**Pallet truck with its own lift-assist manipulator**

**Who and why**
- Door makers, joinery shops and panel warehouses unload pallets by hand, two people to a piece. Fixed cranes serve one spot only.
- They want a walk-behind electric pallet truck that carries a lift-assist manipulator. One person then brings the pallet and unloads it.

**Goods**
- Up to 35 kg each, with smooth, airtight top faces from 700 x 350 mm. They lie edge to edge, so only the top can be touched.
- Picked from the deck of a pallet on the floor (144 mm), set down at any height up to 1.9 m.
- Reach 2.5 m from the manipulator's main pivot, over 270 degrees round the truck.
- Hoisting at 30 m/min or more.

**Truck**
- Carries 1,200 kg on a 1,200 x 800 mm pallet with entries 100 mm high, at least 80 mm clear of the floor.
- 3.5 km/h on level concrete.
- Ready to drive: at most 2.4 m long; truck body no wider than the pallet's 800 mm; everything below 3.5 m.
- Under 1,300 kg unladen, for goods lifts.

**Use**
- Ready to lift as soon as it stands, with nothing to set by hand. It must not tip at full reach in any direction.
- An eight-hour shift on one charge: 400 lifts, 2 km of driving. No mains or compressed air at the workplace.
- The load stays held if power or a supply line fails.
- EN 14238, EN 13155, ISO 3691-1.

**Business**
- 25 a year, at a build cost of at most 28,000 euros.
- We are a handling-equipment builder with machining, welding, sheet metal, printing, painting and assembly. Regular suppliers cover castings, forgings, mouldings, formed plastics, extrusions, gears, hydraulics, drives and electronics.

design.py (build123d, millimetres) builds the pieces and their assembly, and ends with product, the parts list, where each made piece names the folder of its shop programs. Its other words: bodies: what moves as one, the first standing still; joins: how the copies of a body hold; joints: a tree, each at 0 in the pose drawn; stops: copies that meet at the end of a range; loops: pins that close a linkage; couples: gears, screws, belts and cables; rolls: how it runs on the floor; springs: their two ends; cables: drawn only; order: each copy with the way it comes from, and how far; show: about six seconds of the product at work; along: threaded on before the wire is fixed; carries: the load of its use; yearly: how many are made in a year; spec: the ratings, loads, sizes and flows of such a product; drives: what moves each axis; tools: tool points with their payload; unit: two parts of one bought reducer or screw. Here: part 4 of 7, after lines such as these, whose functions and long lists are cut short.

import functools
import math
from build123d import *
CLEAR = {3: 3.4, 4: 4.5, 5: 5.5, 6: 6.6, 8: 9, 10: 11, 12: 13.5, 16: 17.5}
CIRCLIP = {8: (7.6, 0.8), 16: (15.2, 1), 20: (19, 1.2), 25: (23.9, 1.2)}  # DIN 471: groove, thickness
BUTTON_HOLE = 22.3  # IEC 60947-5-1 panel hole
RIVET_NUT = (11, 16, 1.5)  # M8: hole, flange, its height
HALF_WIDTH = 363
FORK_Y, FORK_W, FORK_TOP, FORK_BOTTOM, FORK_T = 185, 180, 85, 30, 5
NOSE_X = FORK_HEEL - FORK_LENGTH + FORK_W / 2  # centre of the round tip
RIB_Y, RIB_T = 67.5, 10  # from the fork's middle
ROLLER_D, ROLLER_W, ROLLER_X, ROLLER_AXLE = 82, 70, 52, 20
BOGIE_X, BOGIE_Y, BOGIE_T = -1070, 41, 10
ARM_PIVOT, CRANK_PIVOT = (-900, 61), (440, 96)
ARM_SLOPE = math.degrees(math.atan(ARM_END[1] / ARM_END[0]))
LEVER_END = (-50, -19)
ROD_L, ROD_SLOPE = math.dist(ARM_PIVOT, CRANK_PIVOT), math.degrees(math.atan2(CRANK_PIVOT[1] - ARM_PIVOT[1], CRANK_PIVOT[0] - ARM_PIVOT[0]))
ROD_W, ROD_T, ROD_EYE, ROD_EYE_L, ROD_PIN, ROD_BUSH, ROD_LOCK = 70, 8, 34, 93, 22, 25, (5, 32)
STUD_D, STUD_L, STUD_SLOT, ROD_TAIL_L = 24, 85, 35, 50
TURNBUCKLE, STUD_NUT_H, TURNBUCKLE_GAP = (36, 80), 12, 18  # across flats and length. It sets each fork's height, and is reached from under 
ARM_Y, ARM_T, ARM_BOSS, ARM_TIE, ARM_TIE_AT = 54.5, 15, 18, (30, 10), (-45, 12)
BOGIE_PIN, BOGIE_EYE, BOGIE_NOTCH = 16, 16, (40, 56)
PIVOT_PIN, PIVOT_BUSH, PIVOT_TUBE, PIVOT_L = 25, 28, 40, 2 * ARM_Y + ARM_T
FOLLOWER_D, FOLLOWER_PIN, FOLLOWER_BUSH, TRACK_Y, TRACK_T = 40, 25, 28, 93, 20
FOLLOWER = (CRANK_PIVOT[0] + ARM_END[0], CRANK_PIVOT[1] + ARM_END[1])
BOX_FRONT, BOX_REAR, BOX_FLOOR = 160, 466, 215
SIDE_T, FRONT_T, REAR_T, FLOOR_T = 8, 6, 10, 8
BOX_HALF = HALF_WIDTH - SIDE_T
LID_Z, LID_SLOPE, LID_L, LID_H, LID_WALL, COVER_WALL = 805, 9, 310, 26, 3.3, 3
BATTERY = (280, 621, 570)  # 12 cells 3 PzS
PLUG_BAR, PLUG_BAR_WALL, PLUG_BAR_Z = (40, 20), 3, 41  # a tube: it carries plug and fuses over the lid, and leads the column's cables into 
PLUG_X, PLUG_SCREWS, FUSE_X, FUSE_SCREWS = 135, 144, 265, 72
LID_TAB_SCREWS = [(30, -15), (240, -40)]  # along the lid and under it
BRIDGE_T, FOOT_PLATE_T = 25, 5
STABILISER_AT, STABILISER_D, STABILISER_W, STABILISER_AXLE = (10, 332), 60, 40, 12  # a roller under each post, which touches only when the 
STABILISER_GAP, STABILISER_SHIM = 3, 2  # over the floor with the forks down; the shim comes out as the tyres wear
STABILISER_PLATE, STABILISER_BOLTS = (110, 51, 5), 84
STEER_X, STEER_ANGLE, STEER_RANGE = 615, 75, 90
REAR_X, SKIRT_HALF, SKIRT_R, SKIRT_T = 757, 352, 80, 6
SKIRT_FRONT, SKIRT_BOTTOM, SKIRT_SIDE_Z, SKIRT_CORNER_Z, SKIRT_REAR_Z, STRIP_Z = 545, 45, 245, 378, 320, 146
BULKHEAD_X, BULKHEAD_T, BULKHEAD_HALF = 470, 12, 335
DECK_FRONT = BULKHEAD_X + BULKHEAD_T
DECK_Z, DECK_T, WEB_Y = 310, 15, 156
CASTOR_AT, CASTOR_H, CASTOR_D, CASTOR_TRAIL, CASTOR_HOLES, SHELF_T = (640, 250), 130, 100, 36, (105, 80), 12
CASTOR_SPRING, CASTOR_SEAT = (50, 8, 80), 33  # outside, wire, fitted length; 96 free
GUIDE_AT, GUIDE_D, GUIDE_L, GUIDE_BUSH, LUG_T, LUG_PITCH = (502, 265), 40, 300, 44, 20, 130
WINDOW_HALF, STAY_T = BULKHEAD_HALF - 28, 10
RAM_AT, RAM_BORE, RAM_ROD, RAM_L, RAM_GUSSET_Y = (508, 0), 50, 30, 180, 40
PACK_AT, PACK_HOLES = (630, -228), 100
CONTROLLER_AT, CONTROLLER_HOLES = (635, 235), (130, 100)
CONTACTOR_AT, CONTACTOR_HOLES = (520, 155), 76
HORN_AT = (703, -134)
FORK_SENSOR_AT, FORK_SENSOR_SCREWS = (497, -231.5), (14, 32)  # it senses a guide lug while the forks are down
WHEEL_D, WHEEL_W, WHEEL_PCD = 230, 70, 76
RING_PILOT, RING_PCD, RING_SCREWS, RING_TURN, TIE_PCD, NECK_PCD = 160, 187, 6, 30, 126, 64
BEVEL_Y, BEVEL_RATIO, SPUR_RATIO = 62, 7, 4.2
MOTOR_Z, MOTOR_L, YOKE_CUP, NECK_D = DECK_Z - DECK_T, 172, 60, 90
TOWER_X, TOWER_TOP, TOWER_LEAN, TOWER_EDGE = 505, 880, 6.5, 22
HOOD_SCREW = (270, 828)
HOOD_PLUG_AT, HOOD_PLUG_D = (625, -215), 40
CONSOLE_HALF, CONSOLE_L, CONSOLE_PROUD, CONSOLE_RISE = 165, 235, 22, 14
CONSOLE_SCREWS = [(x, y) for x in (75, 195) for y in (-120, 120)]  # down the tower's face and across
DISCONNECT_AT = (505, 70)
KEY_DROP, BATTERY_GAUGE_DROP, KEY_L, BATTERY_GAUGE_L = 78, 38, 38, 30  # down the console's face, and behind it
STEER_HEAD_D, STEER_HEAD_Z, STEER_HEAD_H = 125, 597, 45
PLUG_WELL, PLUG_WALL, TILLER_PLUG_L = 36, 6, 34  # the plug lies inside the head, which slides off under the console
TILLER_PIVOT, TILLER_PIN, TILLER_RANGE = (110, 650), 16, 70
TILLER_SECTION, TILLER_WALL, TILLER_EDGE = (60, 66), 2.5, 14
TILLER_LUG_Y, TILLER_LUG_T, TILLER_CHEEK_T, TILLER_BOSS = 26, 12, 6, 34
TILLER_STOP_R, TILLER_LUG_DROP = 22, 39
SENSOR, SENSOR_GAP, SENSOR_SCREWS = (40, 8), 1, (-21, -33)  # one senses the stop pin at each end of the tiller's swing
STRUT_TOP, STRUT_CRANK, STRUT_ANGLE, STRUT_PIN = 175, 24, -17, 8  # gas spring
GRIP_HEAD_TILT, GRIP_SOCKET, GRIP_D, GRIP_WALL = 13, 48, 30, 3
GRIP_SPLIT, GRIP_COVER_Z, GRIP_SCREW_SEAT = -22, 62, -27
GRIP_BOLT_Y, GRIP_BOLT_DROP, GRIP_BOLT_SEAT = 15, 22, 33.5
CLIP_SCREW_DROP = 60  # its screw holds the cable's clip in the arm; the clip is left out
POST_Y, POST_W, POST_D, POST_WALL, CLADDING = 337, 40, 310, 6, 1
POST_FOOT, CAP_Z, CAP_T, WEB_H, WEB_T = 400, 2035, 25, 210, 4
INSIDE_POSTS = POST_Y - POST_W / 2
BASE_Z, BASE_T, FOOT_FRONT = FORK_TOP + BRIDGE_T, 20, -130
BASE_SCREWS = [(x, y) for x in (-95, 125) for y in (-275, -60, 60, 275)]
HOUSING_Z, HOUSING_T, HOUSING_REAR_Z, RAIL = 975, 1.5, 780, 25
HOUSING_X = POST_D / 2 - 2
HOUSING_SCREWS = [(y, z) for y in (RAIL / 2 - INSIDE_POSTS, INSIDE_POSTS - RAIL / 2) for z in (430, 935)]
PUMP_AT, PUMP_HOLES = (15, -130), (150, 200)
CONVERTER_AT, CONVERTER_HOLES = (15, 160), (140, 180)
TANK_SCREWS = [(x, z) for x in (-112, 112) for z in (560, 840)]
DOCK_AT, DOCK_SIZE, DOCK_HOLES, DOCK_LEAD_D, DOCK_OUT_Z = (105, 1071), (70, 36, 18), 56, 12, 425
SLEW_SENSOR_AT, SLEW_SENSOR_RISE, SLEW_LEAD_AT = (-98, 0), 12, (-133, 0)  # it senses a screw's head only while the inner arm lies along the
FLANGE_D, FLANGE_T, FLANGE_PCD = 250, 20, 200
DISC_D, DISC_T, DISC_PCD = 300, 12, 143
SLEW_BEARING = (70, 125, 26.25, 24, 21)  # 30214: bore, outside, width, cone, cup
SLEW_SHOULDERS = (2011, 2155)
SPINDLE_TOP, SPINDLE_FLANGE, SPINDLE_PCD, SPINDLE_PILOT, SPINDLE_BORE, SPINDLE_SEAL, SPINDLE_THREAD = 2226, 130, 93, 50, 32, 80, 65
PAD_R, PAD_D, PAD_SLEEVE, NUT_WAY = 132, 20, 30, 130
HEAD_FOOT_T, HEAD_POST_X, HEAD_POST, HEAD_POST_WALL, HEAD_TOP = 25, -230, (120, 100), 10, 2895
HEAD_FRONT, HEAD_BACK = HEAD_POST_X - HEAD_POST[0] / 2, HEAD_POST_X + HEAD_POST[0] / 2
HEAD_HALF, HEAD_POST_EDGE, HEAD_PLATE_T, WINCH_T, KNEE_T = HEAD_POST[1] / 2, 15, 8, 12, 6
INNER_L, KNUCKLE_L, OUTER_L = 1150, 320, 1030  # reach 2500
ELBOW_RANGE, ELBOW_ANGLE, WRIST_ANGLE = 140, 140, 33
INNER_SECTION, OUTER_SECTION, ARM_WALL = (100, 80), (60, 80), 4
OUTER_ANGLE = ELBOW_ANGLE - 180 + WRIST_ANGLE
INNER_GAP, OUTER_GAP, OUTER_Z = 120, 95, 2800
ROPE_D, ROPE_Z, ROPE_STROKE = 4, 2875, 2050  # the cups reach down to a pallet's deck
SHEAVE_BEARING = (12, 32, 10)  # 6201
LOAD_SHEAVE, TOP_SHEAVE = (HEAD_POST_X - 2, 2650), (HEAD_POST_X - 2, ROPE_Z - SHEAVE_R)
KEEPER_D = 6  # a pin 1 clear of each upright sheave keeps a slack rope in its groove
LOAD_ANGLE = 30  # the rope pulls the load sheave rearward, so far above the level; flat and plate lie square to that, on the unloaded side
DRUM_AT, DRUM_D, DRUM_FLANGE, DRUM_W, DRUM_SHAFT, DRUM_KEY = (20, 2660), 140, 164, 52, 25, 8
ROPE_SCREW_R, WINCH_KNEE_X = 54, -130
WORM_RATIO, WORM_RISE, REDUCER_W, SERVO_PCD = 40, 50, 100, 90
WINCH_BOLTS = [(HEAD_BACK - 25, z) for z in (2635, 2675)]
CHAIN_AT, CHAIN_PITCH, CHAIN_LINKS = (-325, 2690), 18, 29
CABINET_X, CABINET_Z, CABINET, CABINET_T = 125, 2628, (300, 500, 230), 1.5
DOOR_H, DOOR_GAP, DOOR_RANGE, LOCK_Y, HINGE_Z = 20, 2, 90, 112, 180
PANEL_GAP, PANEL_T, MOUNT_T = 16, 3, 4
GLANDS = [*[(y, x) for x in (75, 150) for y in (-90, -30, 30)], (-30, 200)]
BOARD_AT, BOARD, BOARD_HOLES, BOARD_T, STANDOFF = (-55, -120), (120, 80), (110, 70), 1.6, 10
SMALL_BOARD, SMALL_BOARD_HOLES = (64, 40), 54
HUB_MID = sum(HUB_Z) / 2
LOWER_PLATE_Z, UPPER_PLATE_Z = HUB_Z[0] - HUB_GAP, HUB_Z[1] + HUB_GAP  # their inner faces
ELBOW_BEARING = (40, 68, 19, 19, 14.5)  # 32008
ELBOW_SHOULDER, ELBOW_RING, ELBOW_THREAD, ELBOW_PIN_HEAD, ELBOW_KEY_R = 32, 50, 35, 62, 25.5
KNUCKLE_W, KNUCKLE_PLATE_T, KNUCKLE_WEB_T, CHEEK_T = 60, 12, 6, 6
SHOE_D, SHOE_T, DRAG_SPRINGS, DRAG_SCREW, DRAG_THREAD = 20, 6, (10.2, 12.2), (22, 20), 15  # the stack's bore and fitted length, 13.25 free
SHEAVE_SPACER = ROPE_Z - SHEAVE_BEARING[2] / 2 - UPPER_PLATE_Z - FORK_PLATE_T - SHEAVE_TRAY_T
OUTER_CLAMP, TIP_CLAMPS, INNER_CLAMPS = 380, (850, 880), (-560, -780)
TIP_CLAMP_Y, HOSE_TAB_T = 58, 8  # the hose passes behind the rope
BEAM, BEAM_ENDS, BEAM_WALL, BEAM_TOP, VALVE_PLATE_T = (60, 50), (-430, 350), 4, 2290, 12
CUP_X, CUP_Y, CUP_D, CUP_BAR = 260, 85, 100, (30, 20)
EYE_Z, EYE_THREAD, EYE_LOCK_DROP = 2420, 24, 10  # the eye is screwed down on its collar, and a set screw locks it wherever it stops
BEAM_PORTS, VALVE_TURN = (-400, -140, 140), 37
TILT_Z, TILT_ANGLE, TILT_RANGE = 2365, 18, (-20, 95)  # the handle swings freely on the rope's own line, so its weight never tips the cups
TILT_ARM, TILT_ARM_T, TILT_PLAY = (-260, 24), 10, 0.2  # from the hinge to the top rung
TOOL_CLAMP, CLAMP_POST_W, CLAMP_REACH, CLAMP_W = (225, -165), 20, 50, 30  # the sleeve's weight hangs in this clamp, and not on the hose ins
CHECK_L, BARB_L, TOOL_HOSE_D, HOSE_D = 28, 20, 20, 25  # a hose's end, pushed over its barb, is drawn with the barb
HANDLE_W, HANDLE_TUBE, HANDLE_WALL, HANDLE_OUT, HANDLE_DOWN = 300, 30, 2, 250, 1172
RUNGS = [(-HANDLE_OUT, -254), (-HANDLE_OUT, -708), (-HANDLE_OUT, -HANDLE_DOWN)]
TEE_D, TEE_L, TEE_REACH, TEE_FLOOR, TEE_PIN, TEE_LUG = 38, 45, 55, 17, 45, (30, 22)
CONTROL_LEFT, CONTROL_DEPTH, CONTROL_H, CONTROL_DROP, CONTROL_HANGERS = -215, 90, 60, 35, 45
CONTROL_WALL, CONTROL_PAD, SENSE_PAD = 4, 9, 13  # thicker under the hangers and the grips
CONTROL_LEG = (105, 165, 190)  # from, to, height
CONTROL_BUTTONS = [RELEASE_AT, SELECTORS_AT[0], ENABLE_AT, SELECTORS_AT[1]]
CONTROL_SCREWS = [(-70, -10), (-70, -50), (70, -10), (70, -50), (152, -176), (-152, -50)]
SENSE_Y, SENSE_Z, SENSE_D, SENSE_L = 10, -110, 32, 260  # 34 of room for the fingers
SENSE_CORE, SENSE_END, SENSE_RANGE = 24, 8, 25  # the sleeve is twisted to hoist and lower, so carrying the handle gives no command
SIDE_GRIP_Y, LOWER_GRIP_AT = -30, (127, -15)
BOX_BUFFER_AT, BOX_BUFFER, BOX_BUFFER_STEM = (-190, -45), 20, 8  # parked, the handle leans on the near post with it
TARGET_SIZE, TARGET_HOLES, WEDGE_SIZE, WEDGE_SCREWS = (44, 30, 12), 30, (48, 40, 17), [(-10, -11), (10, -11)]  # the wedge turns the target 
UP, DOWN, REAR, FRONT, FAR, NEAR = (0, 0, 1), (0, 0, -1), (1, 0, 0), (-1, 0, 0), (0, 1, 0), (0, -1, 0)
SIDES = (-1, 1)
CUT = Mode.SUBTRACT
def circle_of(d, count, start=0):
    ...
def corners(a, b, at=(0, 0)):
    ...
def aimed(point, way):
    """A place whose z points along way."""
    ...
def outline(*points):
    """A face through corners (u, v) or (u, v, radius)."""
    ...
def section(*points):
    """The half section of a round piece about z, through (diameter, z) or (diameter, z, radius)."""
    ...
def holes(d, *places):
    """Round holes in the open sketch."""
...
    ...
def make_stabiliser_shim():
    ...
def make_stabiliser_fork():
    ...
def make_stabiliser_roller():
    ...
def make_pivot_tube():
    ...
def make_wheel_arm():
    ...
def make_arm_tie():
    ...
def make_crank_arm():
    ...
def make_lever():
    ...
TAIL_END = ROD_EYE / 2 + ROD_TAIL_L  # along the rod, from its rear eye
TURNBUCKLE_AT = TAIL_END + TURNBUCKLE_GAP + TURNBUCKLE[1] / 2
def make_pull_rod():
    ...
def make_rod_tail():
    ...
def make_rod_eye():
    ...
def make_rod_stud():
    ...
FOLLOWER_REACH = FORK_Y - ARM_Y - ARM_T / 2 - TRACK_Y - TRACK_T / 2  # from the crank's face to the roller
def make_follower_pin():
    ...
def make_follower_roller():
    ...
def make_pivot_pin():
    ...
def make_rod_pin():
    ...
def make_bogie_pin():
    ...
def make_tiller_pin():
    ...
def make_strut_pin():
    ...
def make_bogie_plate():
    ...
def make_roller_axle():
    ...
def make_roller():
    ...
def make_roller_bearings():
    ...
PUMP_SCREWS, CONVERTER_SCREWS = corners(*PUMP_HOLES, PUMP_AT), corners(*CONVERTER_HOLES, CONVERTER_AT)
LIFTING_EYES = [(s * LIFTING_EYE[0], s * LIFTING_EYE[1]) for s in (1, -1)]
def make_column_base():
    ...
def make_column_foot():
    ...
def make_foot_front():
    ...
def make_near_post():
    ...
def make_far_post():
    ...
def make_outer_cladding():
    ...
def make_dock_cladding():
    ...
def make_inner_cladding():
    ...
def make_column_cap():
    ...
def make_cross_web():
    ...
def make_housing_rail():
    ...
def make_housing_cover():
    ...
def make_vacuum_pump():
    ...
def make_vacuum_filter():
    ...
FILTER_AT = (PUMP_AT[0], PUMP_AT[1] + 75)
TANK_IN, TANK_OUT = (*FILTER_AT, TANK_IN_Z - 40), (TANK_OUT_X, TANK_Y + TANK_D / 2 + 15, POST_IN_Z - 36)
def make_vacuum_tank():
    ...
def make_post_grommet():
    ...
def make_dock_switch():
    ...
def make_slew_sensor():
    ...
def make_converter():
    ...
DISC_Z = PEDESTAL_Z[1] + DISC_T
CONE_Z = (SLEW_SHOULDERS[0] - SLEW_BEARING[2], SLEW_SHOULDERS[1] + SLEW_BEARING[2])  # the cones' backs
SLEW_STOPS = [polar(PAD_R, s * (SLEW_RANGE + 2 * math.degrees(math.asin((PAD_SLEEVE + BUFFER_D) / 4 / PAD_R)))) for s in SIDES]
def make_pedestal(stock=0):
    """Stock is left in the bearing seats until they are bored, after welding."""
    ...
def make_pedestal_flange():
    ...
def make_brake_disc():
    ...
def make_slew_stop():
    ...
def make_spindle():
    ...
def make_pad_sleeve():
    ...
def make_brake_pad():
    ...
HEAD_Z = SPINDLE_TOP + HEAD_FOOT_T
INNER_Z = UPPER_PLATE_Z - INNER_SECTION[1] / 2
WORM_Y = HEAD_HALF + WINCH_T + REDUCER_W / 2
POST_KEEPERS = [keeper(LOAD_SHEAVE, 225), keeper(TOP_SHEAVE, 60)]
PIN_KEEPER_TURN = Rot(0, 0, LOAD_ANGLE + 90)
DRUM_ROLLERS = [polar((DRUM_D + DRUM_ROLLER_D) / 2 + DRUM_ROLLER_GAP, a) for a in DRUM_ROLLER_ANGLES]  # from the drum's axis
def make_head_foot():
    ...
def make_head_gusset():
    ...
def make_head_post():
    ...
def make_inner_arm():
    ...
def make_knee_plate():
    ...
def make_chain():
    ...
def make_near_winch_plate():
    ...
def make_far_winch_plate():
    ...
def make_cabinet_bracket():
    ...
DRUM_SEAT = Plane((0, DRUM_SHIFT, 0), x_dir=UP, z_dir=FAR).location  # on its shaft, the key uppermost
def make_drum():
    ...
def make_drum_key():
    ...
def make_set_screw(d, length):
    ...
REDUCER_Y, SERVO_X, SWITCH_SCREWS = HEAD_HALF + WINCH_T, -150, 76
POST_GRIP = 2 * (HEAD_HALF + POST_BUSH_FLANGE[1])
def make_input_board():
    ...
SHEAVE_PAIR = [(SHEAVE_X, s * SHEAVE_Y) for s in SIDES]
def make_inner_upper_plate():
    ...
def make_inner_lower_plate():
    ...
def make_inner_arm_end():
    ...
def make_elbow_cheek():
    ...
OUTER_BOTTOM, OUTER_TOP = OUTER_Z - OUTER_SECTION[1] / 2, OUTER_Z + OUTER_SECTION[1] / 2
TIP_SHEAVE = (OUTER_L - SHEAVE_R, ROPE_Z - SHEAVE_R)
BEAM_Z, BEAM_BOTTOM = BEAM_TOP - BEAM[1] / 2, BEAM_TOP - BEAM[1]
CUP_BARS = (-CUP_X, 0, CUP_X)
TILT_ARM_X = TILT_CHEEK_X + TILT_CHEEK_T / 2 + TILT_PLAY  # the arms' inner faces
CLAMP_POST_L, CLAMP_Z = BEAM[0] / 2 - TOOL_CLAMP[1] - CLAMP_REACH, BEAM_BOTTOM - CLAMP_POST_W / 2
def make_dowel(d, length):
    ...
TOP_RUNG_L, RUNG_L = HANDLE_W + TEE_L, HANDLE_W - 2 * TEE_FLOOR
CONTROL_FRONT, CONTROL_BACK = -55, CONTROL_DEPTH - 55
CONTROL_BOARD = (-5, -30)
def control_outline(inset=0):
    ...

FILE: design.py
def make_control_box():
    (a, b, drop), wall, inside = CONTROL_LEG, CONTROL_WALL, (CONTROL_FRONT + CONTROL_WALL, CONTROL_BACK)
    with BuildPart() as box:
        extrude(Plane.XZ.offset(-CONTROL_BACK) * control_outline(), amount=CONTROL_DEPTH)
        fillet(box.faces().sort_by(Axis.Y)[0].edges(), 3)
        extrude(Plane.XZ.offset(-CONTROL_BACK) * control_outline(wall), amount=CONTROL_DEPTH - wall, mode=CUT)
        block((-100, 100), inside, (-CONTROL_PAD, -wall))
        block((CONTROL_LEFT + wall, CONTROL_LEFT + CONTROL_PAD), inside, (wall - CONTROL_H, -wall))
        block((a + wall, b - wall), inside, (wall - drop, CONTROL_PAD - drop))
        block((a + wall, a + SENSE_PAD), inside, (SENSE_Z - 35, SENSE_Z + 20))
        for s in SIDES:  # two saddles hang it from the bottom rung
            block((s * CONTROL_HANGERS - 12, s * CONTROL_HANGERS + 12), (-18, 18), (0, CONTROL_DROP - 4))
            bore(CLEAR[6], (s * CONTROL_HANGERS, 0, CONTROL_DROP), DOWN, CONTROL_DROP + CONTROL_PAD)
        bore(HANDLE_TUBE, (-HANDLE_W / 2, 0, CONTROL_DROP), REAR, HANDLE_W)
        for x, z in CONTROL_SCREWS:
            boss(13, (x, CONTROL_BACK, z), NEAR, CONTROL_DEPTH - 2)
            bore(2.8, (x, CONTROL_BACK, z), NEAR, 14)
        for x, z in [(0, -CONTROL_H / 2), *CONTROL_BUTTONS]:
            bore(BUTTON_HOLE, (x, CONTROL_FRONT, z), FAR, wall)
        bore(16.4, (a, SENSE_Y, SENSE_Z), REAR, SENSE_PAD)
        bore(CLEAR[8], (CONTROL_LEFT, SIDE_GRIP_Y, -CONTROL_H / 2), REAR, CONTROL_PAD)
        bore(CLEAR[8], (*LOWER_GRIP_AT, -drop), UP, CONTROL_PAD)
        bore(14, (a + 5, 22, 0), DOWN, wall)  # cable way
    return box.part


def make_control_back():
    with BuildPart() as plate:
        with BuildSketch(Plane.XZ):
            add(control_outline())
            holes(4, *CONTROL_SCREWS)
            holes(BOX_BUFFER_STEM, BOX_BUFFER_AT)
            holes(CLEAR[4], *[(CONTROL_BOARD[0] + x, CONTROL_BOARD[1] - y) for x, y in WEDGE_SCREWS])
            holes(3, *[(CONTROL_BOARD[0] + s * SMALL_BOARD_HOLES / 2, CONTROL_BOARD[1]) for s in SIDES])
        extrude(amount=-PANEL_T)
    return plate.part


def make_box_buffer():
    d, stem = BOX_BUFFER, BOX_BUFFER_STEM
    with BuildPart() as buffer:
        revolve(section((0, d), (d, d, d / 2 - 0.5), (d, 0), (stem, 0), (stem, -PANEL_T), (stem + 2, -PANEL_T), (stem - 2, -PANEL_T - 4), (0, -PANEL_T - 4)))
    return buffer.part


WEDGE_TOP = Pos(0, 0, WEDGE_SIZE[2]) * Rot(-TILT_ANGLE, OUTER_ANGLE, 0)
TARGET_SCREWS = [(s * TARGET_HOLES / 2, 0) for s in SIDES]


def make_dock_wedge():
    w, h, t = WEDGE_SIZE
    with BuildPart() as wedge:
        with BuildSketch():
            RectangleRounded(w, h, 4)
        extrude(amount=2 * t)
        split(bisect_by=Plane(WEDGE_TOP), keep=Keep.BOTTOM)
        for x, y in WEDGE_SCREWS:
            bore(3.3, (x, y, 0), UP, 14)
        with Locations(WEDGE_TOP):
            for x, y in TARGET_SCREWS:
                bore(3.3, (x, y, 0), DOWN, 12)
    return wedge.part


def make_dock_target():
    w, h, t = TARGET_SIZE
    with BuildPart() as target:  # its pole plate rocks 4 degrees each way, drawn fast
        with BuildSketch():
            RectangleRounded(w, h, 5)
        extrude(amount=t)
        with Locations(*[(x, y, t) for x, y in TARGET_SCREWS]):
            CounterBoreHole(CLEAR[4] / 2, 4.5, 6)
    return target.part


def make_button_guard():
    with BuildPart() as guard:  # its floor is clamped under the button, and its rim stands 5 over it
        revolve(section((BUTTON_HOLE, 0), (36, 0), (36, 24), (33, 24), (32, 1), (BUTTON_HOLE, 1)))
    return guard.part


def make_selector():
    with BuildPart() as switch:
        add(make_push_button(28, 14))
        extrude(Plane.YZ * outline((-13, 10), (13, 10), (13, 27, 3), (-13, 27, 3)), amount=3.5, both=True)
    return switch.part


def make_stop_label():
    return ring(52, BUTTON_HOLE, 1, 0)


def make_sensing_grip():
    with BuildPart() as grip:  # its lead leaves through the stud
        revolve(section((5, -SENSE_PAD - 10), (16, -SENSE_PAD - 10), (16, 0), (SENSE_D, 0), (SENSE_D, SENSE_END), (SENSE_CORE, SENSE_END), (SENSE_CORE, SENSE_L - SENSE_END),
                        (SENSE_D, SENSE_L - SENSE_END), (SENSE_D, SENSE_L, 4), (0, SENSE_L), (0, 0), (5, 0)))
    return grip.part


def make_twist_sleeve():
    return ring(SENSE_D, SENSE_CORE + 0.1, SENSE_L - 2 * SENSE_END - 0.2)


def make_cable_grommet():
    with BuildPart() as grommet:  # grips the tool cable where it enters the box
        revolve(section((7, 2), (18, 2), (18, 0), (14, 0), (14, -CONTROL_WALL), (16, -CONTROL_WALL), (13, -CONTROL_WALL - 3), (7, -CONTROL_WALL - 3)))
    return grommet.part


def make_side_grip():
    with BuildPart() as grip:
        revolve(section((0, 90), (28, 90, 6), (28, 10), (22, 10), (22, 0), (8, 0), (8, -20), (0, -20)))
    return grip.part


# ---------------------------------------------------------------- where the pieces sit
FLIP = Rot(180, 0, 0)


def facing(point, way, across):
    """A place whose z points along way and whose x along across."""
    return Plane(origin=point, x_dir=across, z_dir=way).location


def clip_seat(d, grip):
    """The circlip's place on a headed pin."""
    return Pos(0, 0, -grip - CIRCLIP[d][1] - 0.05)


STEER = Pos(STEER_X, 0, 0) * Rot(0, 0, STEER_ANGLE)
DRIVE_AXLE = STEER * facing((0, 0, AXLE_Z), FAR, REAR)
MOTOR = STEER * Pos(0, 0, MOTOR_Z)
TILLER = STEER * Pos(TILLER_PIVOT[0], 0, TILLER_PIVOT[1])
TILLER_SENSORS = [TILLER * Pos(x, (TILLER_LUG_T + SENSOR[1]) / 2 - TILLER_LUG_Y, z) for x, z in SENSORS_AT]
TILLER_PLUG = STEER * Pos(0, 0, STEER_HEAD_Z + STEER_HEAD_H)
TILLER_GRIP = TILLER_SECTION[1] + 2 * TILLER_CHEEK_T + 0.2
TILLER_PIN_AT = TILLER * aimed((0, -TILLER_GRIP / 2, 0), NEAR)
STRUT_PINS = [TILLER * aimed((x, -TILLER_GRIP / 2, z), NEAR) for x, z in (STRUT_EYE, (0, -TILLER_STOP_R))]
STRUT = TILLER * Pos(STRUT_EYE[0], 0, STRUT_EYE[1]) * Rot(0, math.degrees(math.atan2(STRUT_EYE[0] - STRUT_FOOT[0], STRUT_EYE[1] - STRUT_FOOT[1])), 0)
GRIP = TILLER * Pos(TILLER_END[0], 0, TILLER_END[1] - GRIP_SOCKET)
GRIP_FACE = GRIP * GRIP_TILT
THUMB = GRIP_FACE * facing((THROTTLE_X, 0, BUTTERFLY_Z), FAR, REAR)
GRIP_BOARD = GRIP_FACE * facing((24, 0, GRIP_BOARD_Z), FRONT, FAR)
CASTORS = [Pos(CASTOR_AT[0], s * CASTOR_AT[1], CASTOR_H) for s in SIDES]
CASTOR_AXLES = [castor * aimed((CASTOR_TRAIL, 0, CASTOR_D / 2 - CASTOR_H), FAR) for castor in CASTORS]
BOX_MID = (BOX_FRONT + FRONT_T + BOX_REAR - REAR_T) / 2
LID = Pos(BOX_FRONT, 0, LID_Z + 0.1) * Rot(0, -LID_SLOPE, 0)
BAR_TOP = LID * Pos(0, POST_Y, PLUG_BAR_Z + PLUG_BAR[1])
PLUG, FUSE = BAR_TOP * Pos(PLUG_X, 0, 0), BAR_TOP * Pos(FUSE_X, 0, 0)
CONSOLE_INSERTS = [CONSOLE_FACE * Pos(x, 0, 0) for x in (KEY_DROP, BATTERY_GAUGE_DROP)]
FORK_SENSOR = Pos(*FORK_SENSOR_AT, DECK_Z)
GRIP_BOLT = GRIP * aimed((0, GRIP_BOLT_Y, GRIP_SOCKET - GRIP_BOLT_DROP), REAR)
LUGS = [Pos(x, y, DECK_Z + k * LUG_PITCH) for x, y in GUIDES for k in (0, 1)]

WHEEL_ARMS = [Pos(ARM_PIVOT[0], s * FORK_Y, ARM_PIVOT[1]) for s in SIDES]
CRANKS = [Pos(CRANK_PIVOT[0], s * FORK_Y, CRANK_PIVOT[1]) for s in SIDES]
PIVOTS = WHEEL_ARMS + CRANKS
STABILISERS = [Pos(STABILISER_AT[0], s * STABILISER_AT[1], FORK_TOP - STABILISER_SHIM) for s in SIDES]
STABILISER_AXLES = [fork * aimed((0, 0, -STABILISER_DROP), FAR) for fork in STABILISERS]
ROD_EYES = [pivot * Pos(LEVER_END[0], 0, LEVER_END[1]) * Rot(0, -ROD_SLOPE, 0) for pivot in PIVOTS]
ROD_PINS = [eye * facing((0, 0, 0), FAR, UP) for eye in ROD_EYES]
TURNBUCKLES = [eye * aimed((-TURNBUCKLE_AT, 0, 0), REAR) for eye in ROD_EYES[2:]]
STUD_SEAT = TURNBUCKLE_AT - TAIL_END + STUD_SLOT  # from a turnbuckle's middle
PIVOT_GRIP, BOGIE_GRIP = 2 * RIB_Y + RIB_T + 0.2, 2 * ARM_Y + ARM_T + 0.2
PIVOT_PINS = [pivot * aimed((0, 0, 0), way) * Pos(0, 0, PIVOT_GRIP / 2) for pivot, way in zip(PIVOTS, (NEAR, FAR, FAR, NEAR))]
FOLLOWERS = [aimed((FOLLOWER[0], s * (FORK_Y - ARM_Y - ARM_T / 2), FOLLOWER[1]), (0, -s, 0)) for s in SIDES]
BOGIES = [Pos(BOGIE_X, s * FORK_Y, ROLLER_D / 2) for s in SIDES]
BOGIE_PINS = [bogie * aimed((0, 0, 0), way) * Pos(0, 0, BOGIE_GRIP / 2) for bogie, way in zip(BOGIES, (NEAR, FAR))]
BOGIE_SIDES = [bogie * facing((0, s * (BOGIE_Y + BOGIE_T / 2), 0), (0, s, 0), REAR) for bogie in BOGIES for s in SIDES]
ROLLERS = [bogie * aimed((s * ROLLER_X, 0, 0), FAR) for bogie in BOGIES for s in SIDES]

BASE_TOP = BASE_Z + BASE_T
SPIGOTS = [Pos(*FILTER_AT, BASE_TOP + 315), Pos(*TANK_IN) * FLIP, facing(TANK_OUT, FAR, REAR)]
DOCK = facing((DOCK_AT[0], -POST_Y - POST_W / 2 - CLADDING, DOCK_AT[1]), NEAR, REAR)
SLEW_SEATS = [Pos(0, 0, SLEW_SHOULDERS[0]) * FLIP, Pos(0, 0, SLEW_SHOULDERS[1])]
DRUM = Pos(DRUM_AT[0], 0, DRUM_AT[1])
DRUM_AXIS = DRUM * DRUM_SEAT
DRUM_ROLLER_AXES = [DRUM * aimed((x, 0, z), FAR) for x, z in DRUM_ROLLERS]
REDUCER = DRUM * Rot(0, 90, 0)
SERVO = REDUCER * facing((SERVO_X, WORM_Y, WORM_RISE), FRONT, FAR)
LIMIT_SWITCH = REDUCER * facing((0, REDUCER_Y + REDUCER_W, 0), FAR, REAR)
OUTBOARD = DRUM * facing((0, -REDUCER_Y, 0), NEAR, UP)
CASE = facing((CABINET_X, 0, CABINET_Z), REAR, FAR)
PANEL = CASE * Pos(0, 0, CABINET_T + PANEL_GAP + MOUNT_T)
DOOR_FACE = CABINET[2] + DOOR_GAP + DOOR_H
HINGES = [CASE * Pos(CABINET_T - CABINET[0] / 2, s * HINGE_Z, CABINET[2]) for s in SIDES]
LOCK_END = CASE * Pos(LOCK_Y, 0, CABINET[2] - PANEL_T)
CASE_GLANDS = [CASE * aimed((x, -CABINET[1] / 2, z), NEAR) for x, z in GLANDS]

INNER = Pos(-INNER_L, 0, 0)
KNUCKLE = INNER * Rot(0, 0, ELBOW_ANGLE - 180)
OUTER = KNUCKLE * Pos(KNUCKLE_L, 0, 0) * Rot(0, 0, WRIST_ANGLE)
ELBOWS = [INNER, OUTER]
HUBS = [KNUCKLE * Pos(x, 0, HUB_MID) for x in (0, KNUCKLE_L)]
ELBOW_SEATS = [hub * turn * Pos(0, 0, ELBOW_SHOULDER) for hub in HUBS for turn in (FLIP, Location())]
POST_SHEAVES = [aimed((x, 0, z), NEAR) for x, z in (LOAD_SHEAVE, TOP_SHEAVE)]
LOAD_PIN = facing((LOAD_SHEAVE[0], POST_GRIP / 2, LOAD_SHEAVE[1]), FAR, FRONT) * Rot(0, 0, -LOAD_ANGLE)
PIN_KEEPER_FACE = facing((LOAD_SHEAVE[0], HEAD_HALF, LOAD_SHEAVE[1]), NEAR, REAR) * PIN_KEEPER_TURN
ELBOW_SHEAVES = [elbow * Pos(x, y, ROPE_Z) for elbow in ELBOWS for x, y in SHEAVE_PAIR]
DRAGS = [hub * facing((0, 0, 0), (0, s, 0), UP) for hub in HUBS for s in SIDES]
SHOE_BACK = ELBOW_BEARING[0] / 2 + SHOE_T
TIP = OUTER * aimed((TIP_SHEAVE[0], 0, TIP_SHEAVE[1]), NEAR)
SHEAVES = [*POST_SHEAVES, *ELBOW_SHEAVES, TIP]
BEARING_HALF = SHEAVE_BEARING[2] / 2
SHEAVE_COVER_Z = ROPE_Z + BEARING_HALF + SHEAVE_SPACER
RIVET_NUTS = [*[facing((x, INNER_SECTION[0] / 2, INNER_Z), FAR, REAR) for x in INNER_CLAMPS], OUTER * Pos(OUTER_CLAMP, 0, OUTER_BOTTOM) * FLIP]
HOSE_CLAMPS = [*[nut * Pos(0, 0, RIVET_NUT[2]) for nut in RIVET_NUTS], *[OUTER * Pos(x, TIP_CLAMP_Y, OUTER_BOTTOM) * FLIP for x in TIP_CLAMPS]]

TOOL = OUTER * Pos(OUTER_L, 0, 0)
THIMBLE_Z = EYE_Z + 51.5
CUPS = [TOOL * Pos(x, s * CUP_Y, BEAM_BOTTOM) for x in CUP_BARS for s in SIDES]
BEAM_ELBOWS = [TOOL * facing((x, s * BEAM[0] / 2, BEAM_Z), (0, s, 0), DOWN) for x in BEAM_PORTS for s in SIDES]
CUP_ELBOWS = [cup * Rot(0, 0, 180) for cup in CUPS]
VALVE = TOOL * Pos(BEAM_ENDS[1] + VALVE_PLATE_T, 0, BEAM_Z) * Rot(VALVE_TURN, 0, 0) * Rot(0, 90, 0)
CLAMP_POST = TOOL * facing((TOOL_CLAMP[0], BEAM[0] / 2, CLAMP_Z), NEAR, UP)
CLAMP_SEAT = CLAMP_POST * Pos(0, 0, CLAMP_POST_L)
CHECK = VALVE * facing((0, -22, 30), NEAR, UP)
TILT = TOOL * Pos(0, 0, TILT_Z) * Rot(TILT_ANGLE, 0, 0)
TILT_PINS = [TILT * aimed((s * (TILT_ARM_X + TILT_ARM_T), 0, 0), (s, 0, 0)) for s in SIDES]
DAMPER_SEAT = facing((TILT_ARM_X + TILT_ARM_T, 0, 0), REAR, FAR)  # on the tilt axis
HANDLE = TILT * Pos(0, *TILT_ARM)
RAILS = [HANDLE * Pos(s * HANDLE_W / 2, -HANDLE_OUT, 0) for s in SIDES]
TEES = [*[HANDLE * facing((s * HANDLE_W / 2, 0, 0), REAR, NEAR) for s in SIDES],
        *[HANDLE * facing((s * HANDLE_W / 2, y, z), DOWN, (-s, 0, 0)) for y, z in RUNGS for s in SIDES]]
TUBE_ENDS = [*[HANDLE * aimed((s * TOP_RUNG_L / 2, 0, 0), (s, 0, 0)) for s in SIDES], *[side * Pos(0, 0, -HANDLE_DOWN - TEE_L / 2) * FLIP for side in RAILS]]
RUNG_PLACES = [HANDLE * facing((-RUNG_L / 2, y, z), REAR, FAR) for y, z in RUNGS]
CONTROL_BOX = HANDLE * Pos(0, -HANDLE_OUT, -HANDLE_DOWN - CONTROL_DROP)
CONTROL_FACE = CONTROL_BOX * facing((0, CONTROL_FRONT, 0), NEAR, REAR)
CONTROL_STOP = CONTROL_FACE * Pos(0, -CONTROL_H / 2, 0)
CONTROL_CARD = CONTROL_BOX * facing((CONTROL_BOARD[0], CONTROL_BACK, CONTROL_BOARD[1]), NEAR, REAR)
WEDGE = CONTROL_BOX * facing((CONTROL_BOARD[0], CONTROL_BACK + PANEL_T, CONTROL_BOARD[1]), FAR, REAR)
TARGET = WEDGE * WEDGE_TOP
SIDE_GRIPS = [CONTROL_BOX * aimed((CONTROL_LEFT, SIDE_GRIP_Y, -CONTROL_H / 2), FRONT), CONTROL_BOX * aimed((*LOWER_GRIP_AT, -CONTROL_LEG[2]), DOWN)]
SENSE = CONTROL_BOX * aimed((CONTROL_LEG[0], SENSE_Y, SENSE_Z), FRONT)

if __name__ == "__main__":
    assembly = Compound(children=[
        Pos(BULKHEAD_X, 0, 0) * make_bulkhead(),  # Bulkhead-1
        Pos(0, 0, DECK_Z) * make_deck(),  # Deck-1
        *[Pos(0, s * WEB_Y, 0) * make_chassis_web() for s in SIDES],  # Chassis web
        *[Pos(0, 0, CASTOR_H + SHELF_T / 2) * turn * make_castor_shelf() for turn in (FLIP, Location())],  # Castor shelf
        Location() * make_skirt(),  # Skirt-1
        Pos(REAR_X, 0, STRIP_Z) * make_bumper_strip(),  # Bumper strip-1
        *[Pos(0, s * TRACK_Y, 0) * make_track() for s in SIDES],  # Track
        *[Pos(0, s * (WINDOW_HALF + STAY_T / 2), 0) * make_guide_cheek() for s in SIDES],  # Guide cheek
        *[Pos(0, 0, DECK_Z + GUIDE_L - LUG_T / 2) * turn * make_guide_stay() for turn in (FLIP, Location())],  # Guide stay
        *[Pos(x, y, DECK_Z) * make_guide_bar() for x, y in GUIDES],  # Guide bar
        *[aimed((x, y, DECK_Z - DECK_T), DOWN) * make_cap_screw(16, 40) for x, y in GUIDES],  # Guide screw
        *[castor * make_castor_plate() for castor in CASTORS],  # Castor plate
        *[castor * make_castor_plunger() for castor in CASTORS],  # Castor plunger
        *[castor * Pos(0, 0, CASTOR_SEAT) * make_castor_spring() for castor in CASTORS],  # Castor spring
        *[castor * make_castor_fork() for castor in CASTORS],  # Castor fork
        *[axle * make_castor_wheel() for axle in CASTOR_AXLES],  # Castor wheel
        *[castor * aimed((x, y, -5), DOWN) * make_cap_screw(10, 16) for castor in CASTORS for x, y in corners(*CASTOR_HOLES)],  # Castor screw
        Pos(*RAM_AT, DECK_Z) * make_ram_barrel(),  # Ram barrel-1
        Pos(*RAM_AT, DECK_Z) * make_ram_rod(),  # Ram rod-1
        aimed((*RAM_AT, DECK_Z - DECK_T), DOWN) * make_sunk_screw(12, 30),  # Ram foot screw-1
        Pos(*RAM_AT, DECK_Z + RAM_L + LUG_T) * make_cap_screw(12, 40),  # Ram head screw-1
        Pos(*PACK_AT, DECK_Z) * make_power_pack(),  # Power pack-1
        *[Pos(x, y, DECK_Z + 6) * make_cap_screw(8, 20) for x, y in PACK_SCREWS],  # Pack screw
        Pos(*CONTROLLER_AT, DECK_Z) * make_traction_controller(),  # Traction controller-1
        Pos(*CONTACTOR_AT, DECK_Z) * make_contactor(),  # Contactor-1
        *[Pos(x, y, DECK_Z + 8) * make_cap_screw(6, 20) for x, y in CONTROLLER_SCREWS + CONTACTOR_SCREWS],  # Controller screw
        Pos(*HORN_AT, DECK_Z) * make_horn(),  # Horn-1
        FORK_SENSOR * make_fork_sensor(),  # Fork sensor-1
        *[Pos(x, y, DECK_Z + 12) * make_cap_screw(4, 20) for x, y in FORK_SENSOR_HOLES],  # Fork sensor screw
        *[Pos(STEER_X + x, y, DECK_Z) * make_steering_stop() for x, y in STEER_STOPS],  # Steering stop
        *[Pos(STEER_X + x, y, DECK_Z) * make_buffer() for x, y in STEER_STOPS],  # Steering buffer
        Pos(STEER_X, 0, MOTOR_Z) * make_slewing_ring(),  # Slewing ring-1
        *[Pos(STEER_X + x, y, DECK_Z) * make_cap_screw(8, 35) for x, y in RING_HOLES],  # Ring screw
        STEER * make_drive_gearbox(),  # Drive gearbox-1
        DRIVE_AXLE * make_drive_hub(),  # Drive hub-1
        STEER * Pos(0, BEVEL_Y, 0) * make_bevel_shaft(),  # Bevel shaft-1
        STEER * make_drive_pinion(),  # Drive pinion-1
        DRIVE_AXLE * make_drive_wheel(),  # Drive wheel-1
        *[DRIVE_AXLE * aimed((x, y, -5), DOWN) * make_cap_screw(10, 20) for x, y in circle_of(WHEEL_PCD, 5)],  # Wheel screw
        MOTOR * make_traction_stator(),  # Traction stator-1
        MOTOR * make_traction_rotor(),  # Traction rotor-1
        STEER * Pos(0, 0, YOKE_Z) * make_traction_brake(),  # Traction brake-1
        *[MOTOR * Pos(x, y, MOTOR_L - 9) * make_cap_screw(8, 180) for x, y in circle_of(TIE_PCD, 4, 45)],  # Motor screw
        STEER * Pos(0, 0, YOKE_Z) * make_steering_yoke(),  # Steering yoke-1
        *[STEER * Pos(x, y, YOKE_Z + YOKE_CUP + 10) * make_cap_screw(8, 80) for x, y in circle_of(TIE_PCD, 4)],  # Yoke screw
        STEER * Pos(0, 0, STEER_HEAD_Z) * make_steering_head(),  # Steering head-1
        *[STEER * Pos(x, y, STEER_HEAD_Z + STEER_HEAD_H - 10) * make_cap_screw(8, 45) for x, y in circle_of(NECK_PCD, 4)],  # Steering screw
        TILLER_PLUG * make_tiller_plug(),  # Tiller plug-1
        TILLER_PLUG * Pos(0, 0, -PLUG_WALL) * FLIP * make_nut(20, 24, 5),  # Tiller plug nut-1
        *[TILLER * Pos(0, s * TILLER_LUG_Y, 0) * make_tiller_lug() for s in SIDES],  # Tiller lug
        *[TILLER * aimed((0, s * TILLER_LUG_Y - TILLER_LUG_T / 2, 0), FAR) * make_bush(TILLER_PIN, TILLER_PIN + 2, TILLER_LUG_T) for s in SIDES],  # Tiller bush
        *[TILLER * Pos(0, s * (TILLER_SECTION[1] + TILLER_CHEEK_T) / 2, 0) * make_tiller_cheek() for s in SIDES],  # Tiller cheek
        TILLER * make_tiller_arm(),  # Tiller arm-1
        TILLER * aimed((TILLER_END[0] - TILLER_SECTION[0] / 2, 0, TILLER_END[1] - CLIP_SCREW_DROP), FRONT) * make_button_screw(4, 8),  # Clip screw-1
        TILLER_PIN_AT * make_tiller_pin(),  # Tiller pin-1
        TILLER_PIN_AT * clip_seat(TILLER_PIN, TILLER_GRIP) * make_circlip(TILLER_PIN),  # Tiller circlip-1
        *[pin * make_strut_pin() for pin in STRUT_PINS],  # Strut pin
        *[pin * clip_seat(STRUT_PIN, TILLER_GRIP) * make_circlip(STRUT_PIN) for pin in STRUT_PINS],  # Strut circlip
        TILLER * aimed((STRUT_FOOT[0], -30, STRUT_FOOT[1]), FAR) * make_dowel(STRUT_PIN, 60),  # Strut dowel-1
        *[sensor * turn * make_tiller_sensor() for sensor, turn in zip(TILLER_SENSORS, (Location(), FLIP))],  # Tiller sensor
        *[sensor * aimed((x, -TILLER_LUG_T - SENSOR[1] / 2, 0), NEAR) * make_sunk_screw(3, 16) for sensor in TILLER_SENSORS for x in SENSOR_SCREWS],  # Sensor screw
        STRUT * make_strut_body(),  # Strut body-1
        STRUT * make_strut_rod(),  # Strut rod-1
        GRIP * make_tiller_head(),  # Tiller head-1
        GRIP_BOLT * Pos(0, 0, GRIP_BOLT_SEAT) * make_cap_screw(6, 75),  # Tiller head screw-1
        GRIP_BOLT * FLIP * Pos(0, 0, GRIP_BOLT_SEAT) * make_nylon_nut(6),  # Tiller head nut-1
        GRIP * make_tiller_cover(),  # Tiller cover-1
        *[GRIP_FACE * aimed((GRIP_SCREW_SEAT, y, z), FRONT) * make_tapping_screw(3.5, 16) for y, z in COVER_SCREWS],  # Tiller cover screw
        GRIP_BOARD * make_input_board(),  # Tiller board-1
        *[GRIP_BOARD * Pos(s * SMALL_BOARD_HOLES / 2, 0, BOARD_T) * make_tapping_screw(2.9, 9.5) for s in SIDES],  # Tiller board screw
        GRIP_FACE * BELLY * make_belly_button(),  # Reversing button-1
        GRIP_FACE * BELLY * Pos(0, 0, -20) * FLIP * make_nut(16, 19, 4),  # Reversing nut-1
        GRIP_FACE * aimed((-56, 0, ROCKER_Z), FRONT) * make_lift_button(),  # Lift button-1
        GRIP_FACE * aimed((-44, 0, ROCKER_Z), REAR) * make_nut(16, 19, 4),  # Lift button nut-1
        *[GRIP_FACE * aimed((-56, y, z), FRONT) * make_lift_button() for y, z in FACE_BUTTONS[1:]],  # Horn button
        *[GRIP_FACE * aimed((-44, y, z), REAR) * make_nut(16, 19, 4) for y, z in FACE_BUTTONS[1:]],  # Horn button nut
        THUMB * Pos(0, 0, -THROTTLE_L / 2) * make_throttle_body(),  # Throttle body-1
        THUMB * make_throttle_shaft(),  # Throttle shaft-1
        *[THUMB * turn * Pos(0, 0, THROTTLE_L / 2 + 0.1) * make_butterfly() for turn in (FLIP, Location())],  # Butterfly
        Location() * make_hood(),  # Hood-1
        *[aimed((DECK_FRONT + COVER_WALL, s * HOOD_SCREW[0], HOOD_SCREW[1]), REAR) * make_cap_screw(6, 12) for s in SIDES],  # Hood screw
        HOOD_ROOF * Pos(HOOD_PLUG_AT[0] - STEER_X, HOOD_PLUG_AT[1], 0) * make_plug(HOOD_PLUG_D, COVER_WALL, 14),  # Hood plug-1
        Location() * make_console(),  # Console-1
        *[TOWER_FACE * aimed((x, y, -COVER_WALL), DOWN) * make_tapping_screw(4.2, 16) for x, y in CONSOLE_SCREWS],  # Console screw
        Pos(*DISCONNECT_AT, TOWER_TOP + CONSOLE_RISE) * make_push_button(46, 16),  # Disconnect button-1
        Pos(*DISCONNECT_AT, TOWER_TOP + CONSOLE_RISE - COVER_WALL) * FLIP * make_nut(22, 27, 6),  # Disconnect nut-1
        CONSOLE_INSERTS[0] * make_key_switch(),  # Key switch-1
        CONSOLE_INSERTS[1] * make_panel_insert(3, BATTERY_GAUGE_L),  # Battery gauge-1
        *[insert * Pos(0, 0, -COVER_WALL) * FLIP * make_nut(22, 27, 6) for insert in CONSOLE_INSERTS],  # Console nut

        *[Pos(0, s * FORK_Y, 0) * make_fork() for s in SIDES],  # Fork
        *[Pos(NOSE_X, s * FORK_Y, FORK_TOP) * make_fork_nose() for s in SIDES],  # Fork nose
        *[Pos(NOSE_X, s * FORK_Y, FORK_TOP) * make_fork_tip() for s in SIDES],  # Fork tip
        *[Pos(0, s * FORK_Y + t * RIB_Y, 0) * make_fork_rib() for s in SIDES for t in SIDES],  # Fork rib
        Pos(0, 0, FORK_TOP) * make_bridge(),  # Bridge-1
        *[Pos(0, s * (HALF_WIDTH - FOOT_PLATE_T / 2), 0) * make_foot_plate() for s in SIDES],  # Foot plate
        *[Pos(0, s * (HALF_WIDTH - SIDE_T / 2), 0) * make_side_plate() for s in SIDES],  # Side plate
        Pos(BOX_FRONT, 0, 0) * make_front_wall(),  # Front wall-1
        Pos(BOX_REAR - REAR_T, 0, 0) * make_rear_wall(),  # Rear wall-1
        Pos(BOX_MID, 0, BOX_FLOOR) * make_box_floor(),  # Box floor-1
        *[Pos(BOX_MID, s * (BATTERY[1] / 2 + 11), BOX_FLOOR) * make_battery_stop() for s in SIDES],  # Battery stop
        *[LID * Pos(0, s * (BOX_HALF - FLOOR_T / 2), -0.1) * make_lid_tab() for s in SIDES],  # Lid tab
        *[LID * aimed((x, s * HALF_WIDTH, z - 0.1), (0, s, 0)) * make_button_screw(6, 16) for s in SIDES for x, z in LID_TAB_SCREWS],  # Lid tab screw
        *[lug * make_guide_lug() for lug in LUGS],  # Guide lug
        *[lug * make_bush(GUIDE_D, GUIDE_BUSH, LUG_T) for lug in LUGS],  # Guide bush
        Pos(*RAM_AT, DECK_Z + RAM_L) * make_ram_bracket(),  # Ram bracket-1
        *[Pos(BOX_REAR, RAM_AT[1] + s * RAM_GUSSET_Y, DECK_Z + RAM_L) * make_ram_gusset() for s in SIDES],  # Ram gusset
        *[fork * Pos(0, 0, STABILISER_SHIM) * make_stabiliser_shim() for fork in STABILISERS],  # Stabiliser shim
        *[fork * make_stabiliser_fork() for fork in STABILISERS],  # Stabiliser fork
        *[axle * make_stabiliser_roller() for axle in STABILISER_AXLES],  # Stabiliser roller
        *[fork * aimed((x, y, -STABILISER_PLATE[2]), DOWN) * make_hex_bolt(10, 25) for fork in STABILISERS for x, y in STABILISER_HOLES],  # Stabiliser bolt
        Pos(BOX_MID, 0, BOX_FLOOR) * make_battery(),  # Battery-1
        LID * make_battery_lid(),  # Battery lid-1
        LID * Pos(0, 0, LID_H) * make_lid_mat(),  # Lid mat-1
        LID * Pos(0, POST_Y, BAR_MID) * make_plug_bar(),  # Plug bar-1
        LID * facing((BAR_END, POST_Y, BAR_MID), REAR, FAR) * make_bar_grommet(),  # Bar grommet-1
        PLUG * make_battery_plug(),  # Battery plug-1
        FUSE * make_branch_fuse(),  # Branch fuse-1
        *[BAR_TOP * Pos(x, 0, 10) * make_cap_screw(4, 16) for x in PLUG_BAR_SCREWS],  # Plug screw

        *[arm * Pos(0, s * ARM_Y, 0) * make_wheel_arm() for arm in WHEEL_ARMS for s in SIDES],  # Wheel arm
        *[arm * Rot(0, -ARM_SLOPE, 0) * Pos(ARM_TIE_AT[0], 0, ARM_TIE_AT[1]) * make_arm_tie() for arm in WHEEL_ARMS],  # Arm tie
        *[crank * aimed((0, -PIVOT_L / 2, 0), FAR) * make_pivot_tube() for crank in CRANKS],  # Pivot tube
        *[pivot * aimed((0, s * PIVOT_L / 2, 0), (0, -s, 0)) * make_bush(PIVOT_PIN, PIVOT_BUSH, ARM_T) for pivot in PIVOTS for s in SIDES],  # Pivot bush
        *[crank * Pos(0, s * ARM_Y, 0) * make_lever() for crank, s in zip(CRANKS, SIDES)],  # Lever
        *[crank * Pos(0, -s * ARM_Y, 0) * make_crank_arm() for crank, s in zip(CRANKS, SIDES)],  # Crank arm
        *[pin * make_follower_pin() for pin in FOLLOWERS],  # Follower pin
        *[pin * Pos(0, 0, FOLLOWER_REACH + 0.1) * make_follower_roller() for pin in FOLLOWERS],  # Follower roller
        *[pin * Pos(0, 0, FOLLOWER_REACH + 0.1) * make_bush(FOLLOWER_PIN, FOLLOWER_BUSH, TRACK_T) for pin in FOLLOWERS],  # Follower bush
        *[pin * Pos(0, 0, FOLLOWER_REACH + TRACK_T + 0.25) * make_circlip(FOLLOWER_PIN) for pin in FOLLOWERS],  # Follower circlip
        *[pin * make_pivot_pin() for pin in PIVOT_PINS],  # Pivot pin
        *[pin * clip_seat(PIVOT_PIN, PIVOT_GRIP) * make_circlip(PIVOT_PIN) for pin in PIVOT_PINS],  # Pivot circlip
        *[eye * make_pull_rod() for eye in ROD_EYES[:2]],  # Pull rod
        *[eye * Rot(0, 0, 180) * make_rod_tail() for eye in ROD_EYES[2:]],  # Rod tail
        *[pin * make_rod_eye() for pin in ROD_PINS],  # Rod eye
        *[buckle * Pos(0, 0, -STUD_SEAT) * make_rod_stud() for buckle in TURNBUCKLES],  # Right-hand stud
        *[buckle * FLIP * Pos(0, 0, -STUD_SEAT) * make_rod_stud() for buckle in TURNBUCKLES],  # Left-hand stud
        *[buckle * Pos(0, 0, -TURNBUCKLE[1] / 2) * make_nut(STUD_D, *TURNBUCKLE) for buckle in TURNBUCKLES],  # Turnbuckle
        *[buckle * FLIP * Pos(0, 0, TURNBUCKLE[1] / 2) * make_nut(STUD_D, TURNBUCKLE[0], STUD_NUT_H) for buckle in TURNBUCKLES],  # Right-hand nut
        *[buckle * Pos(0, 0, TURNBUCKLE[1] / 2) * make_nut(STUD_D, TURNBUCKLE[0], STUD_NUT_H) for buckle in TURNBUCKLES],  # Left-hand nut
        *[pin * Pos(0, 0, s * ARM_Y - ARM_T / 2) * make_bush(ROD_PIN, ROD_BUSH, ARM_T) for pin in ROD_PINS for s in SIDES],  # Rod bush
        *[pin * make_rod_pin() for pin in ROD_PINS],  # Rod pin
        *[eye * Pos(0, 0, -ROD_LOCK[1] / 2) * make_spring_pin(*ROD_LOCK) for eye in ROD_EYES],  # Rod lock
        *[pin * make_bogie_pin() for pin in BOGIE_PINS],  # Bogie pin
        *[pin * clip_seat(BOGIE_PIN, BOGIE_GRIP) * make_circlip(BOGIE_PIN) for pin in BOGIE_PINS],  # Bogie circlip
        *[side * make_bogie_plate() for side in BOGIE_SIDES],  # Bogie plate
        *[side * Pos(s * ROLLER_X, 0, 0) * make_sunk_screw(10, 25) for side in BOGIE_SIDES for s in SIDES],  # Bogie screw
        *[roller * make_roller_axle() for roller in ROLLERS],  # Roller axle
        *[roller * make_roller_bearings() for roller in ROLLERS],  # Roller bearings
        *[roller * make_roller() for roller in ROLLERS],  # Roller

        Pos(0, 0, BASE_Z) * make_column_base(),  # Column base-1
        *[Pos(x, y, BASE_TOP) * make_cap_screw(16, 40) for x, y in BASE_SCREWS],  # Column screw
        *[Pos(0, s * POST_Y, 0) * make_column_foot() for s in SIDES],  # Column foot
        Pos(FOOT_FRONT, 0, BASE_TOP) * make_foot_front(),  # Foot front-1
        Pos(0, -POST_Y, POST_FOOT) * make_near_post(),  # Near post-1
        Pos(0, POST_Y, POST_FOOT) * make_far_post(),  # Far post-1
        Pos(0, 0, CAP_Z) * make_column_cap(),  # Column cap-1
        Pos(0, 0, CAP_Z - CAP_T - WEB_H) * make_cross_web(),  # Cross web-1
        *[Pos(HOUSING_T - HOUSING_X, s * (INSIDE_POSTS - RAIL / 2), 0) * make_housing_rail() for s in SIDES],  # Housing rail
        Pos(0, -POST_Y - (POST_W + CLADDING) / 2, 0) * make_dock_cladding(),  # Dock cladding-1
        Pos(0, POST_Y + (POST_W + CLADDING) / 2, 0) * make_outer_cladding(),  # Outer cladding-1
        *[Pos(0, s * (INSIDE_POSTS - CLADDING / 2), 0) * make_inner_cladding() for s in SIDES],  # Inner cladding
        Location() * make_housing_cover(),  # Housing cover-1
        *[aimed((-HOUSING_X, y, z), FRONT) * make_button_screw(5, 12) for y, z in HOUSING_SCREWS],  # Housing screw
        Pos(*PUMP_AT, BASE_TOP) * make_vacuum_pump(),  # Vacuum pump-1
        Pos(*FILTER_AT, BASE_TOP + 185) * make_vacuum_filter(),  # Vacuum filter-1
        Location() * make_vacuum_tank(),  # Vacuum tank-1
        *[spigot * Pos(0, 0, -16) * make_hose_clip(HOSE_D) for spigot in SPIGOTS],  # Hose clip
        *[aimed((x, 5 - INSIDE_POSTS, z), FAR) * make_cap_screw(6, 12) for x, z in TANK_SCREWS],  # Tank screw
        *[Pos(x, y, BASE_TOP + 21) * make_cap_screw(8, 35) for x, y in PUMP_SCREWS],  # Pump screw
        Pos(*CONVERTER_AT, BASE_TOP) * make_converter(),  # Converter-1
        *[Pos(x, y, BASE_TOP + 6) * make_cap_screw(6, 20) for x, y in CONVERTER_SCREWS],  # Converter screw
        *[Pos(x, y, CAP_Z) * make_eye_bolt() for x, y in LIFTING_EYES],  # Lifting eye
        aimed((DOCK_AT[0], POST_W / 2 - POST_Y, DOCK_OUT_Z), FAR) * make_post_grommet(),  # Post grommet-1
        DOCK * make_dock_switch(),  # Dock switch-1
        *[DOCK * Pos(s * DOCK_HOLES / 2, 0, DOCK_SIZE[2] - 6) * make_cap_screw(5, 20) for s in SIDES],  # Dock screw

        Location() * make_pedestal(),  # Pedestal-1
        Pos(0, 0, CAP_Z) * make_pedestal_flange(),  # Pedestal flange-1
        *[Pos(x, y, CAP_Z + FLANGE_T) * make_cap_screw(16, 45) for x, y in circle_of(FLANGE_PCD, 8, 22.5)],  # Pedestal screw
        Pos(0, 0, DISC_Z) * make_brake_disc(),  # Brake disc-1
        *[Pos(x, y, DISC_Z) * make_sunk_screw(6, 20) for x, y in circle_of(DISC_PCD, 6)],  # Disc screw
        Pos(0, 0, DISC_Z - 11) * make_lip_seal(SPINDLE_SEAL, SPINDLE_SEAL + 20, 10),  # Slew seal-1
        *[Pos(x, y, DISC_Z) * make_slew_stop() for x, y in SLEW_STOPS],  # Slew stop
        *[Pos(x, y, DISC_Z) * make_buffer() for x, y in SLEW_STOPS],  # Slew buffer
        Pos(*SLEW_SENSOR_AT, DISC_Z + SLEW_SENSOR_RISE) * make_slew_sensor(),  # Slew sensor-1
        *[Pos(*SLEW_SENSOR_AT, z) * make_nut(12, 17, 4) for z in (DISC_Z - DISC_T - 4, DISC_Z)],  # Slew sensor nut
        *[seat * make_taper_cup(SLEW_BEARING) for seat in SLEW_SEATS],  # Slew cup
        *[seat * make_taper_cone(SLEW_BEARING) for seat in SLEW_SEATS],  # Slew cone
        Location() * make_spindle(),  # Spindle-1
        Pos(0, 0, CONE_Z[0]) * FLIP * make_slotted_nut(SPINDLE_THREAD, 85, 12),  # Slew nut-1

        Pos(0, 0, SPINDLE_TOP) * make_head_foot(),  # Head foot-1
        *[Pos(x, y, HEAD_Z) * make_cap_screw(12, 45) for x, y in circle_of(SPINDLE_PCD, 6)],  # Head screw
        Pos(*SLEW_SENSOR_AT, SPINDLE_TOP) * FLIP * make_cap_screw(10, 20),  # Slew flag-1
        *[Pos(0, s * (HEAD_HALF + HEAD_PLATE_T / 2), HEAD_Z) * make_head_gusset() for s in SIDES],  # Head gusset

        Pos(HEAD_POST_X, 0, HEAD_Z) * make_head_post(),  # Head post-1
        Pos(HEAD_POST_X, 0, HEAD_TOP) * make_tube_plug(HEAD_POST, HEAD_POST_WALL, HEAD_POST_EDGE),  # Post plug-1
        *[aimed((x, -HEAD_HALF, z), FAR) * make_spring_pin(KEEPER_D, 2 * HEAD_HALF) for x, z in POST_KEEPERS],  # Post keeper
        Pos(PAD_R, 0, DISC_Z + 3) * make_pad_sleeve(),  # Pad sleeve-1
        Pos(PAD_R, 0, DISC_Z) * make_brake_pad(),  # Brake pad-1
        Pos(PAD_R, 0, SPINDLE_TOP + 38) * make_star_knob(12, 40),  # Slew knob-1
        facing((HEAD_FRONT, 0, INNER_Z), FRONT, NEAR) * make_inner_arm(),  # Inner arm-1
        *[Pos(0, s * (HEAD_HALF + KNEE_T / 2), 0) * make_knee_plate() for s in SIDES],  # Knee plate
        Pos(CHAIN_AT[0], -HEAD_HALF - KNEE_T / 2, CHAIN_AT[1] - 15.8) * make_chain(),  # Chain-1
        INNER * Pos(0, 0, UPPER_PLATE_Z) * make_inner_upper_plate(),  # Inner upper plate-1
        INNER * Pos(0, 0, LOWER_PLATE_Z) * make_inner_lower_plate(),  # Inner lower plate-1
        INNER * Pos(INNER_GAP, 0, 0) * make_inner_arm_end(),  # Inner arm end-1
        *[elbow * Pos(gap, s * (w + CHEEK_T) / 2, 0) * make_elbow_cheek() for elbow, gap, w in zip(ELBOWS, (INNER_GAP, OUTER_GAP), (INNER_SECTION[0], OUTER_SECTION[0])) for s in SIDES],  # Elbow cheek
        Pos(0, -HEAD_HALF - WINCH_T / 2, 0) * make_near_winch_plate(),  # Near winch plate-1
        Pos(0, HEAD_HALF + WINCH_T / 2, 0) * make_far_winch_plate(),  # Far winch plate-1
        Pos(CABINET_X, 0, CABINET_Z) * make_cabinet_bracket(),  # Cabinet bracket-1
        *[aimed((x, s * REDUCER_Y, z), (0, s, 0)) * make_hex_bolt(10, 25) for s in SIDES for x, z in WINCH_BOLTS],  # Winch bolt
        DRUM_AXIS * make_drum(),  # Drum-1
        DRUM_AXIS * make_drum_key(),  # Drum key-1
        DRUM_AXIS * aimed((DRUM_SHAFT / 2 + 13, 0, -DRUM_W / 2 - 11), REAR) * make_set_screw(6, 10),  # Drum screw-1
        DRUM_AXIS * aimed((0, -ROPE_SCREW_R, -DRUM_W / 2 - 7), DOWN) * make_set_screw(6, 10),  # Rope screw-1
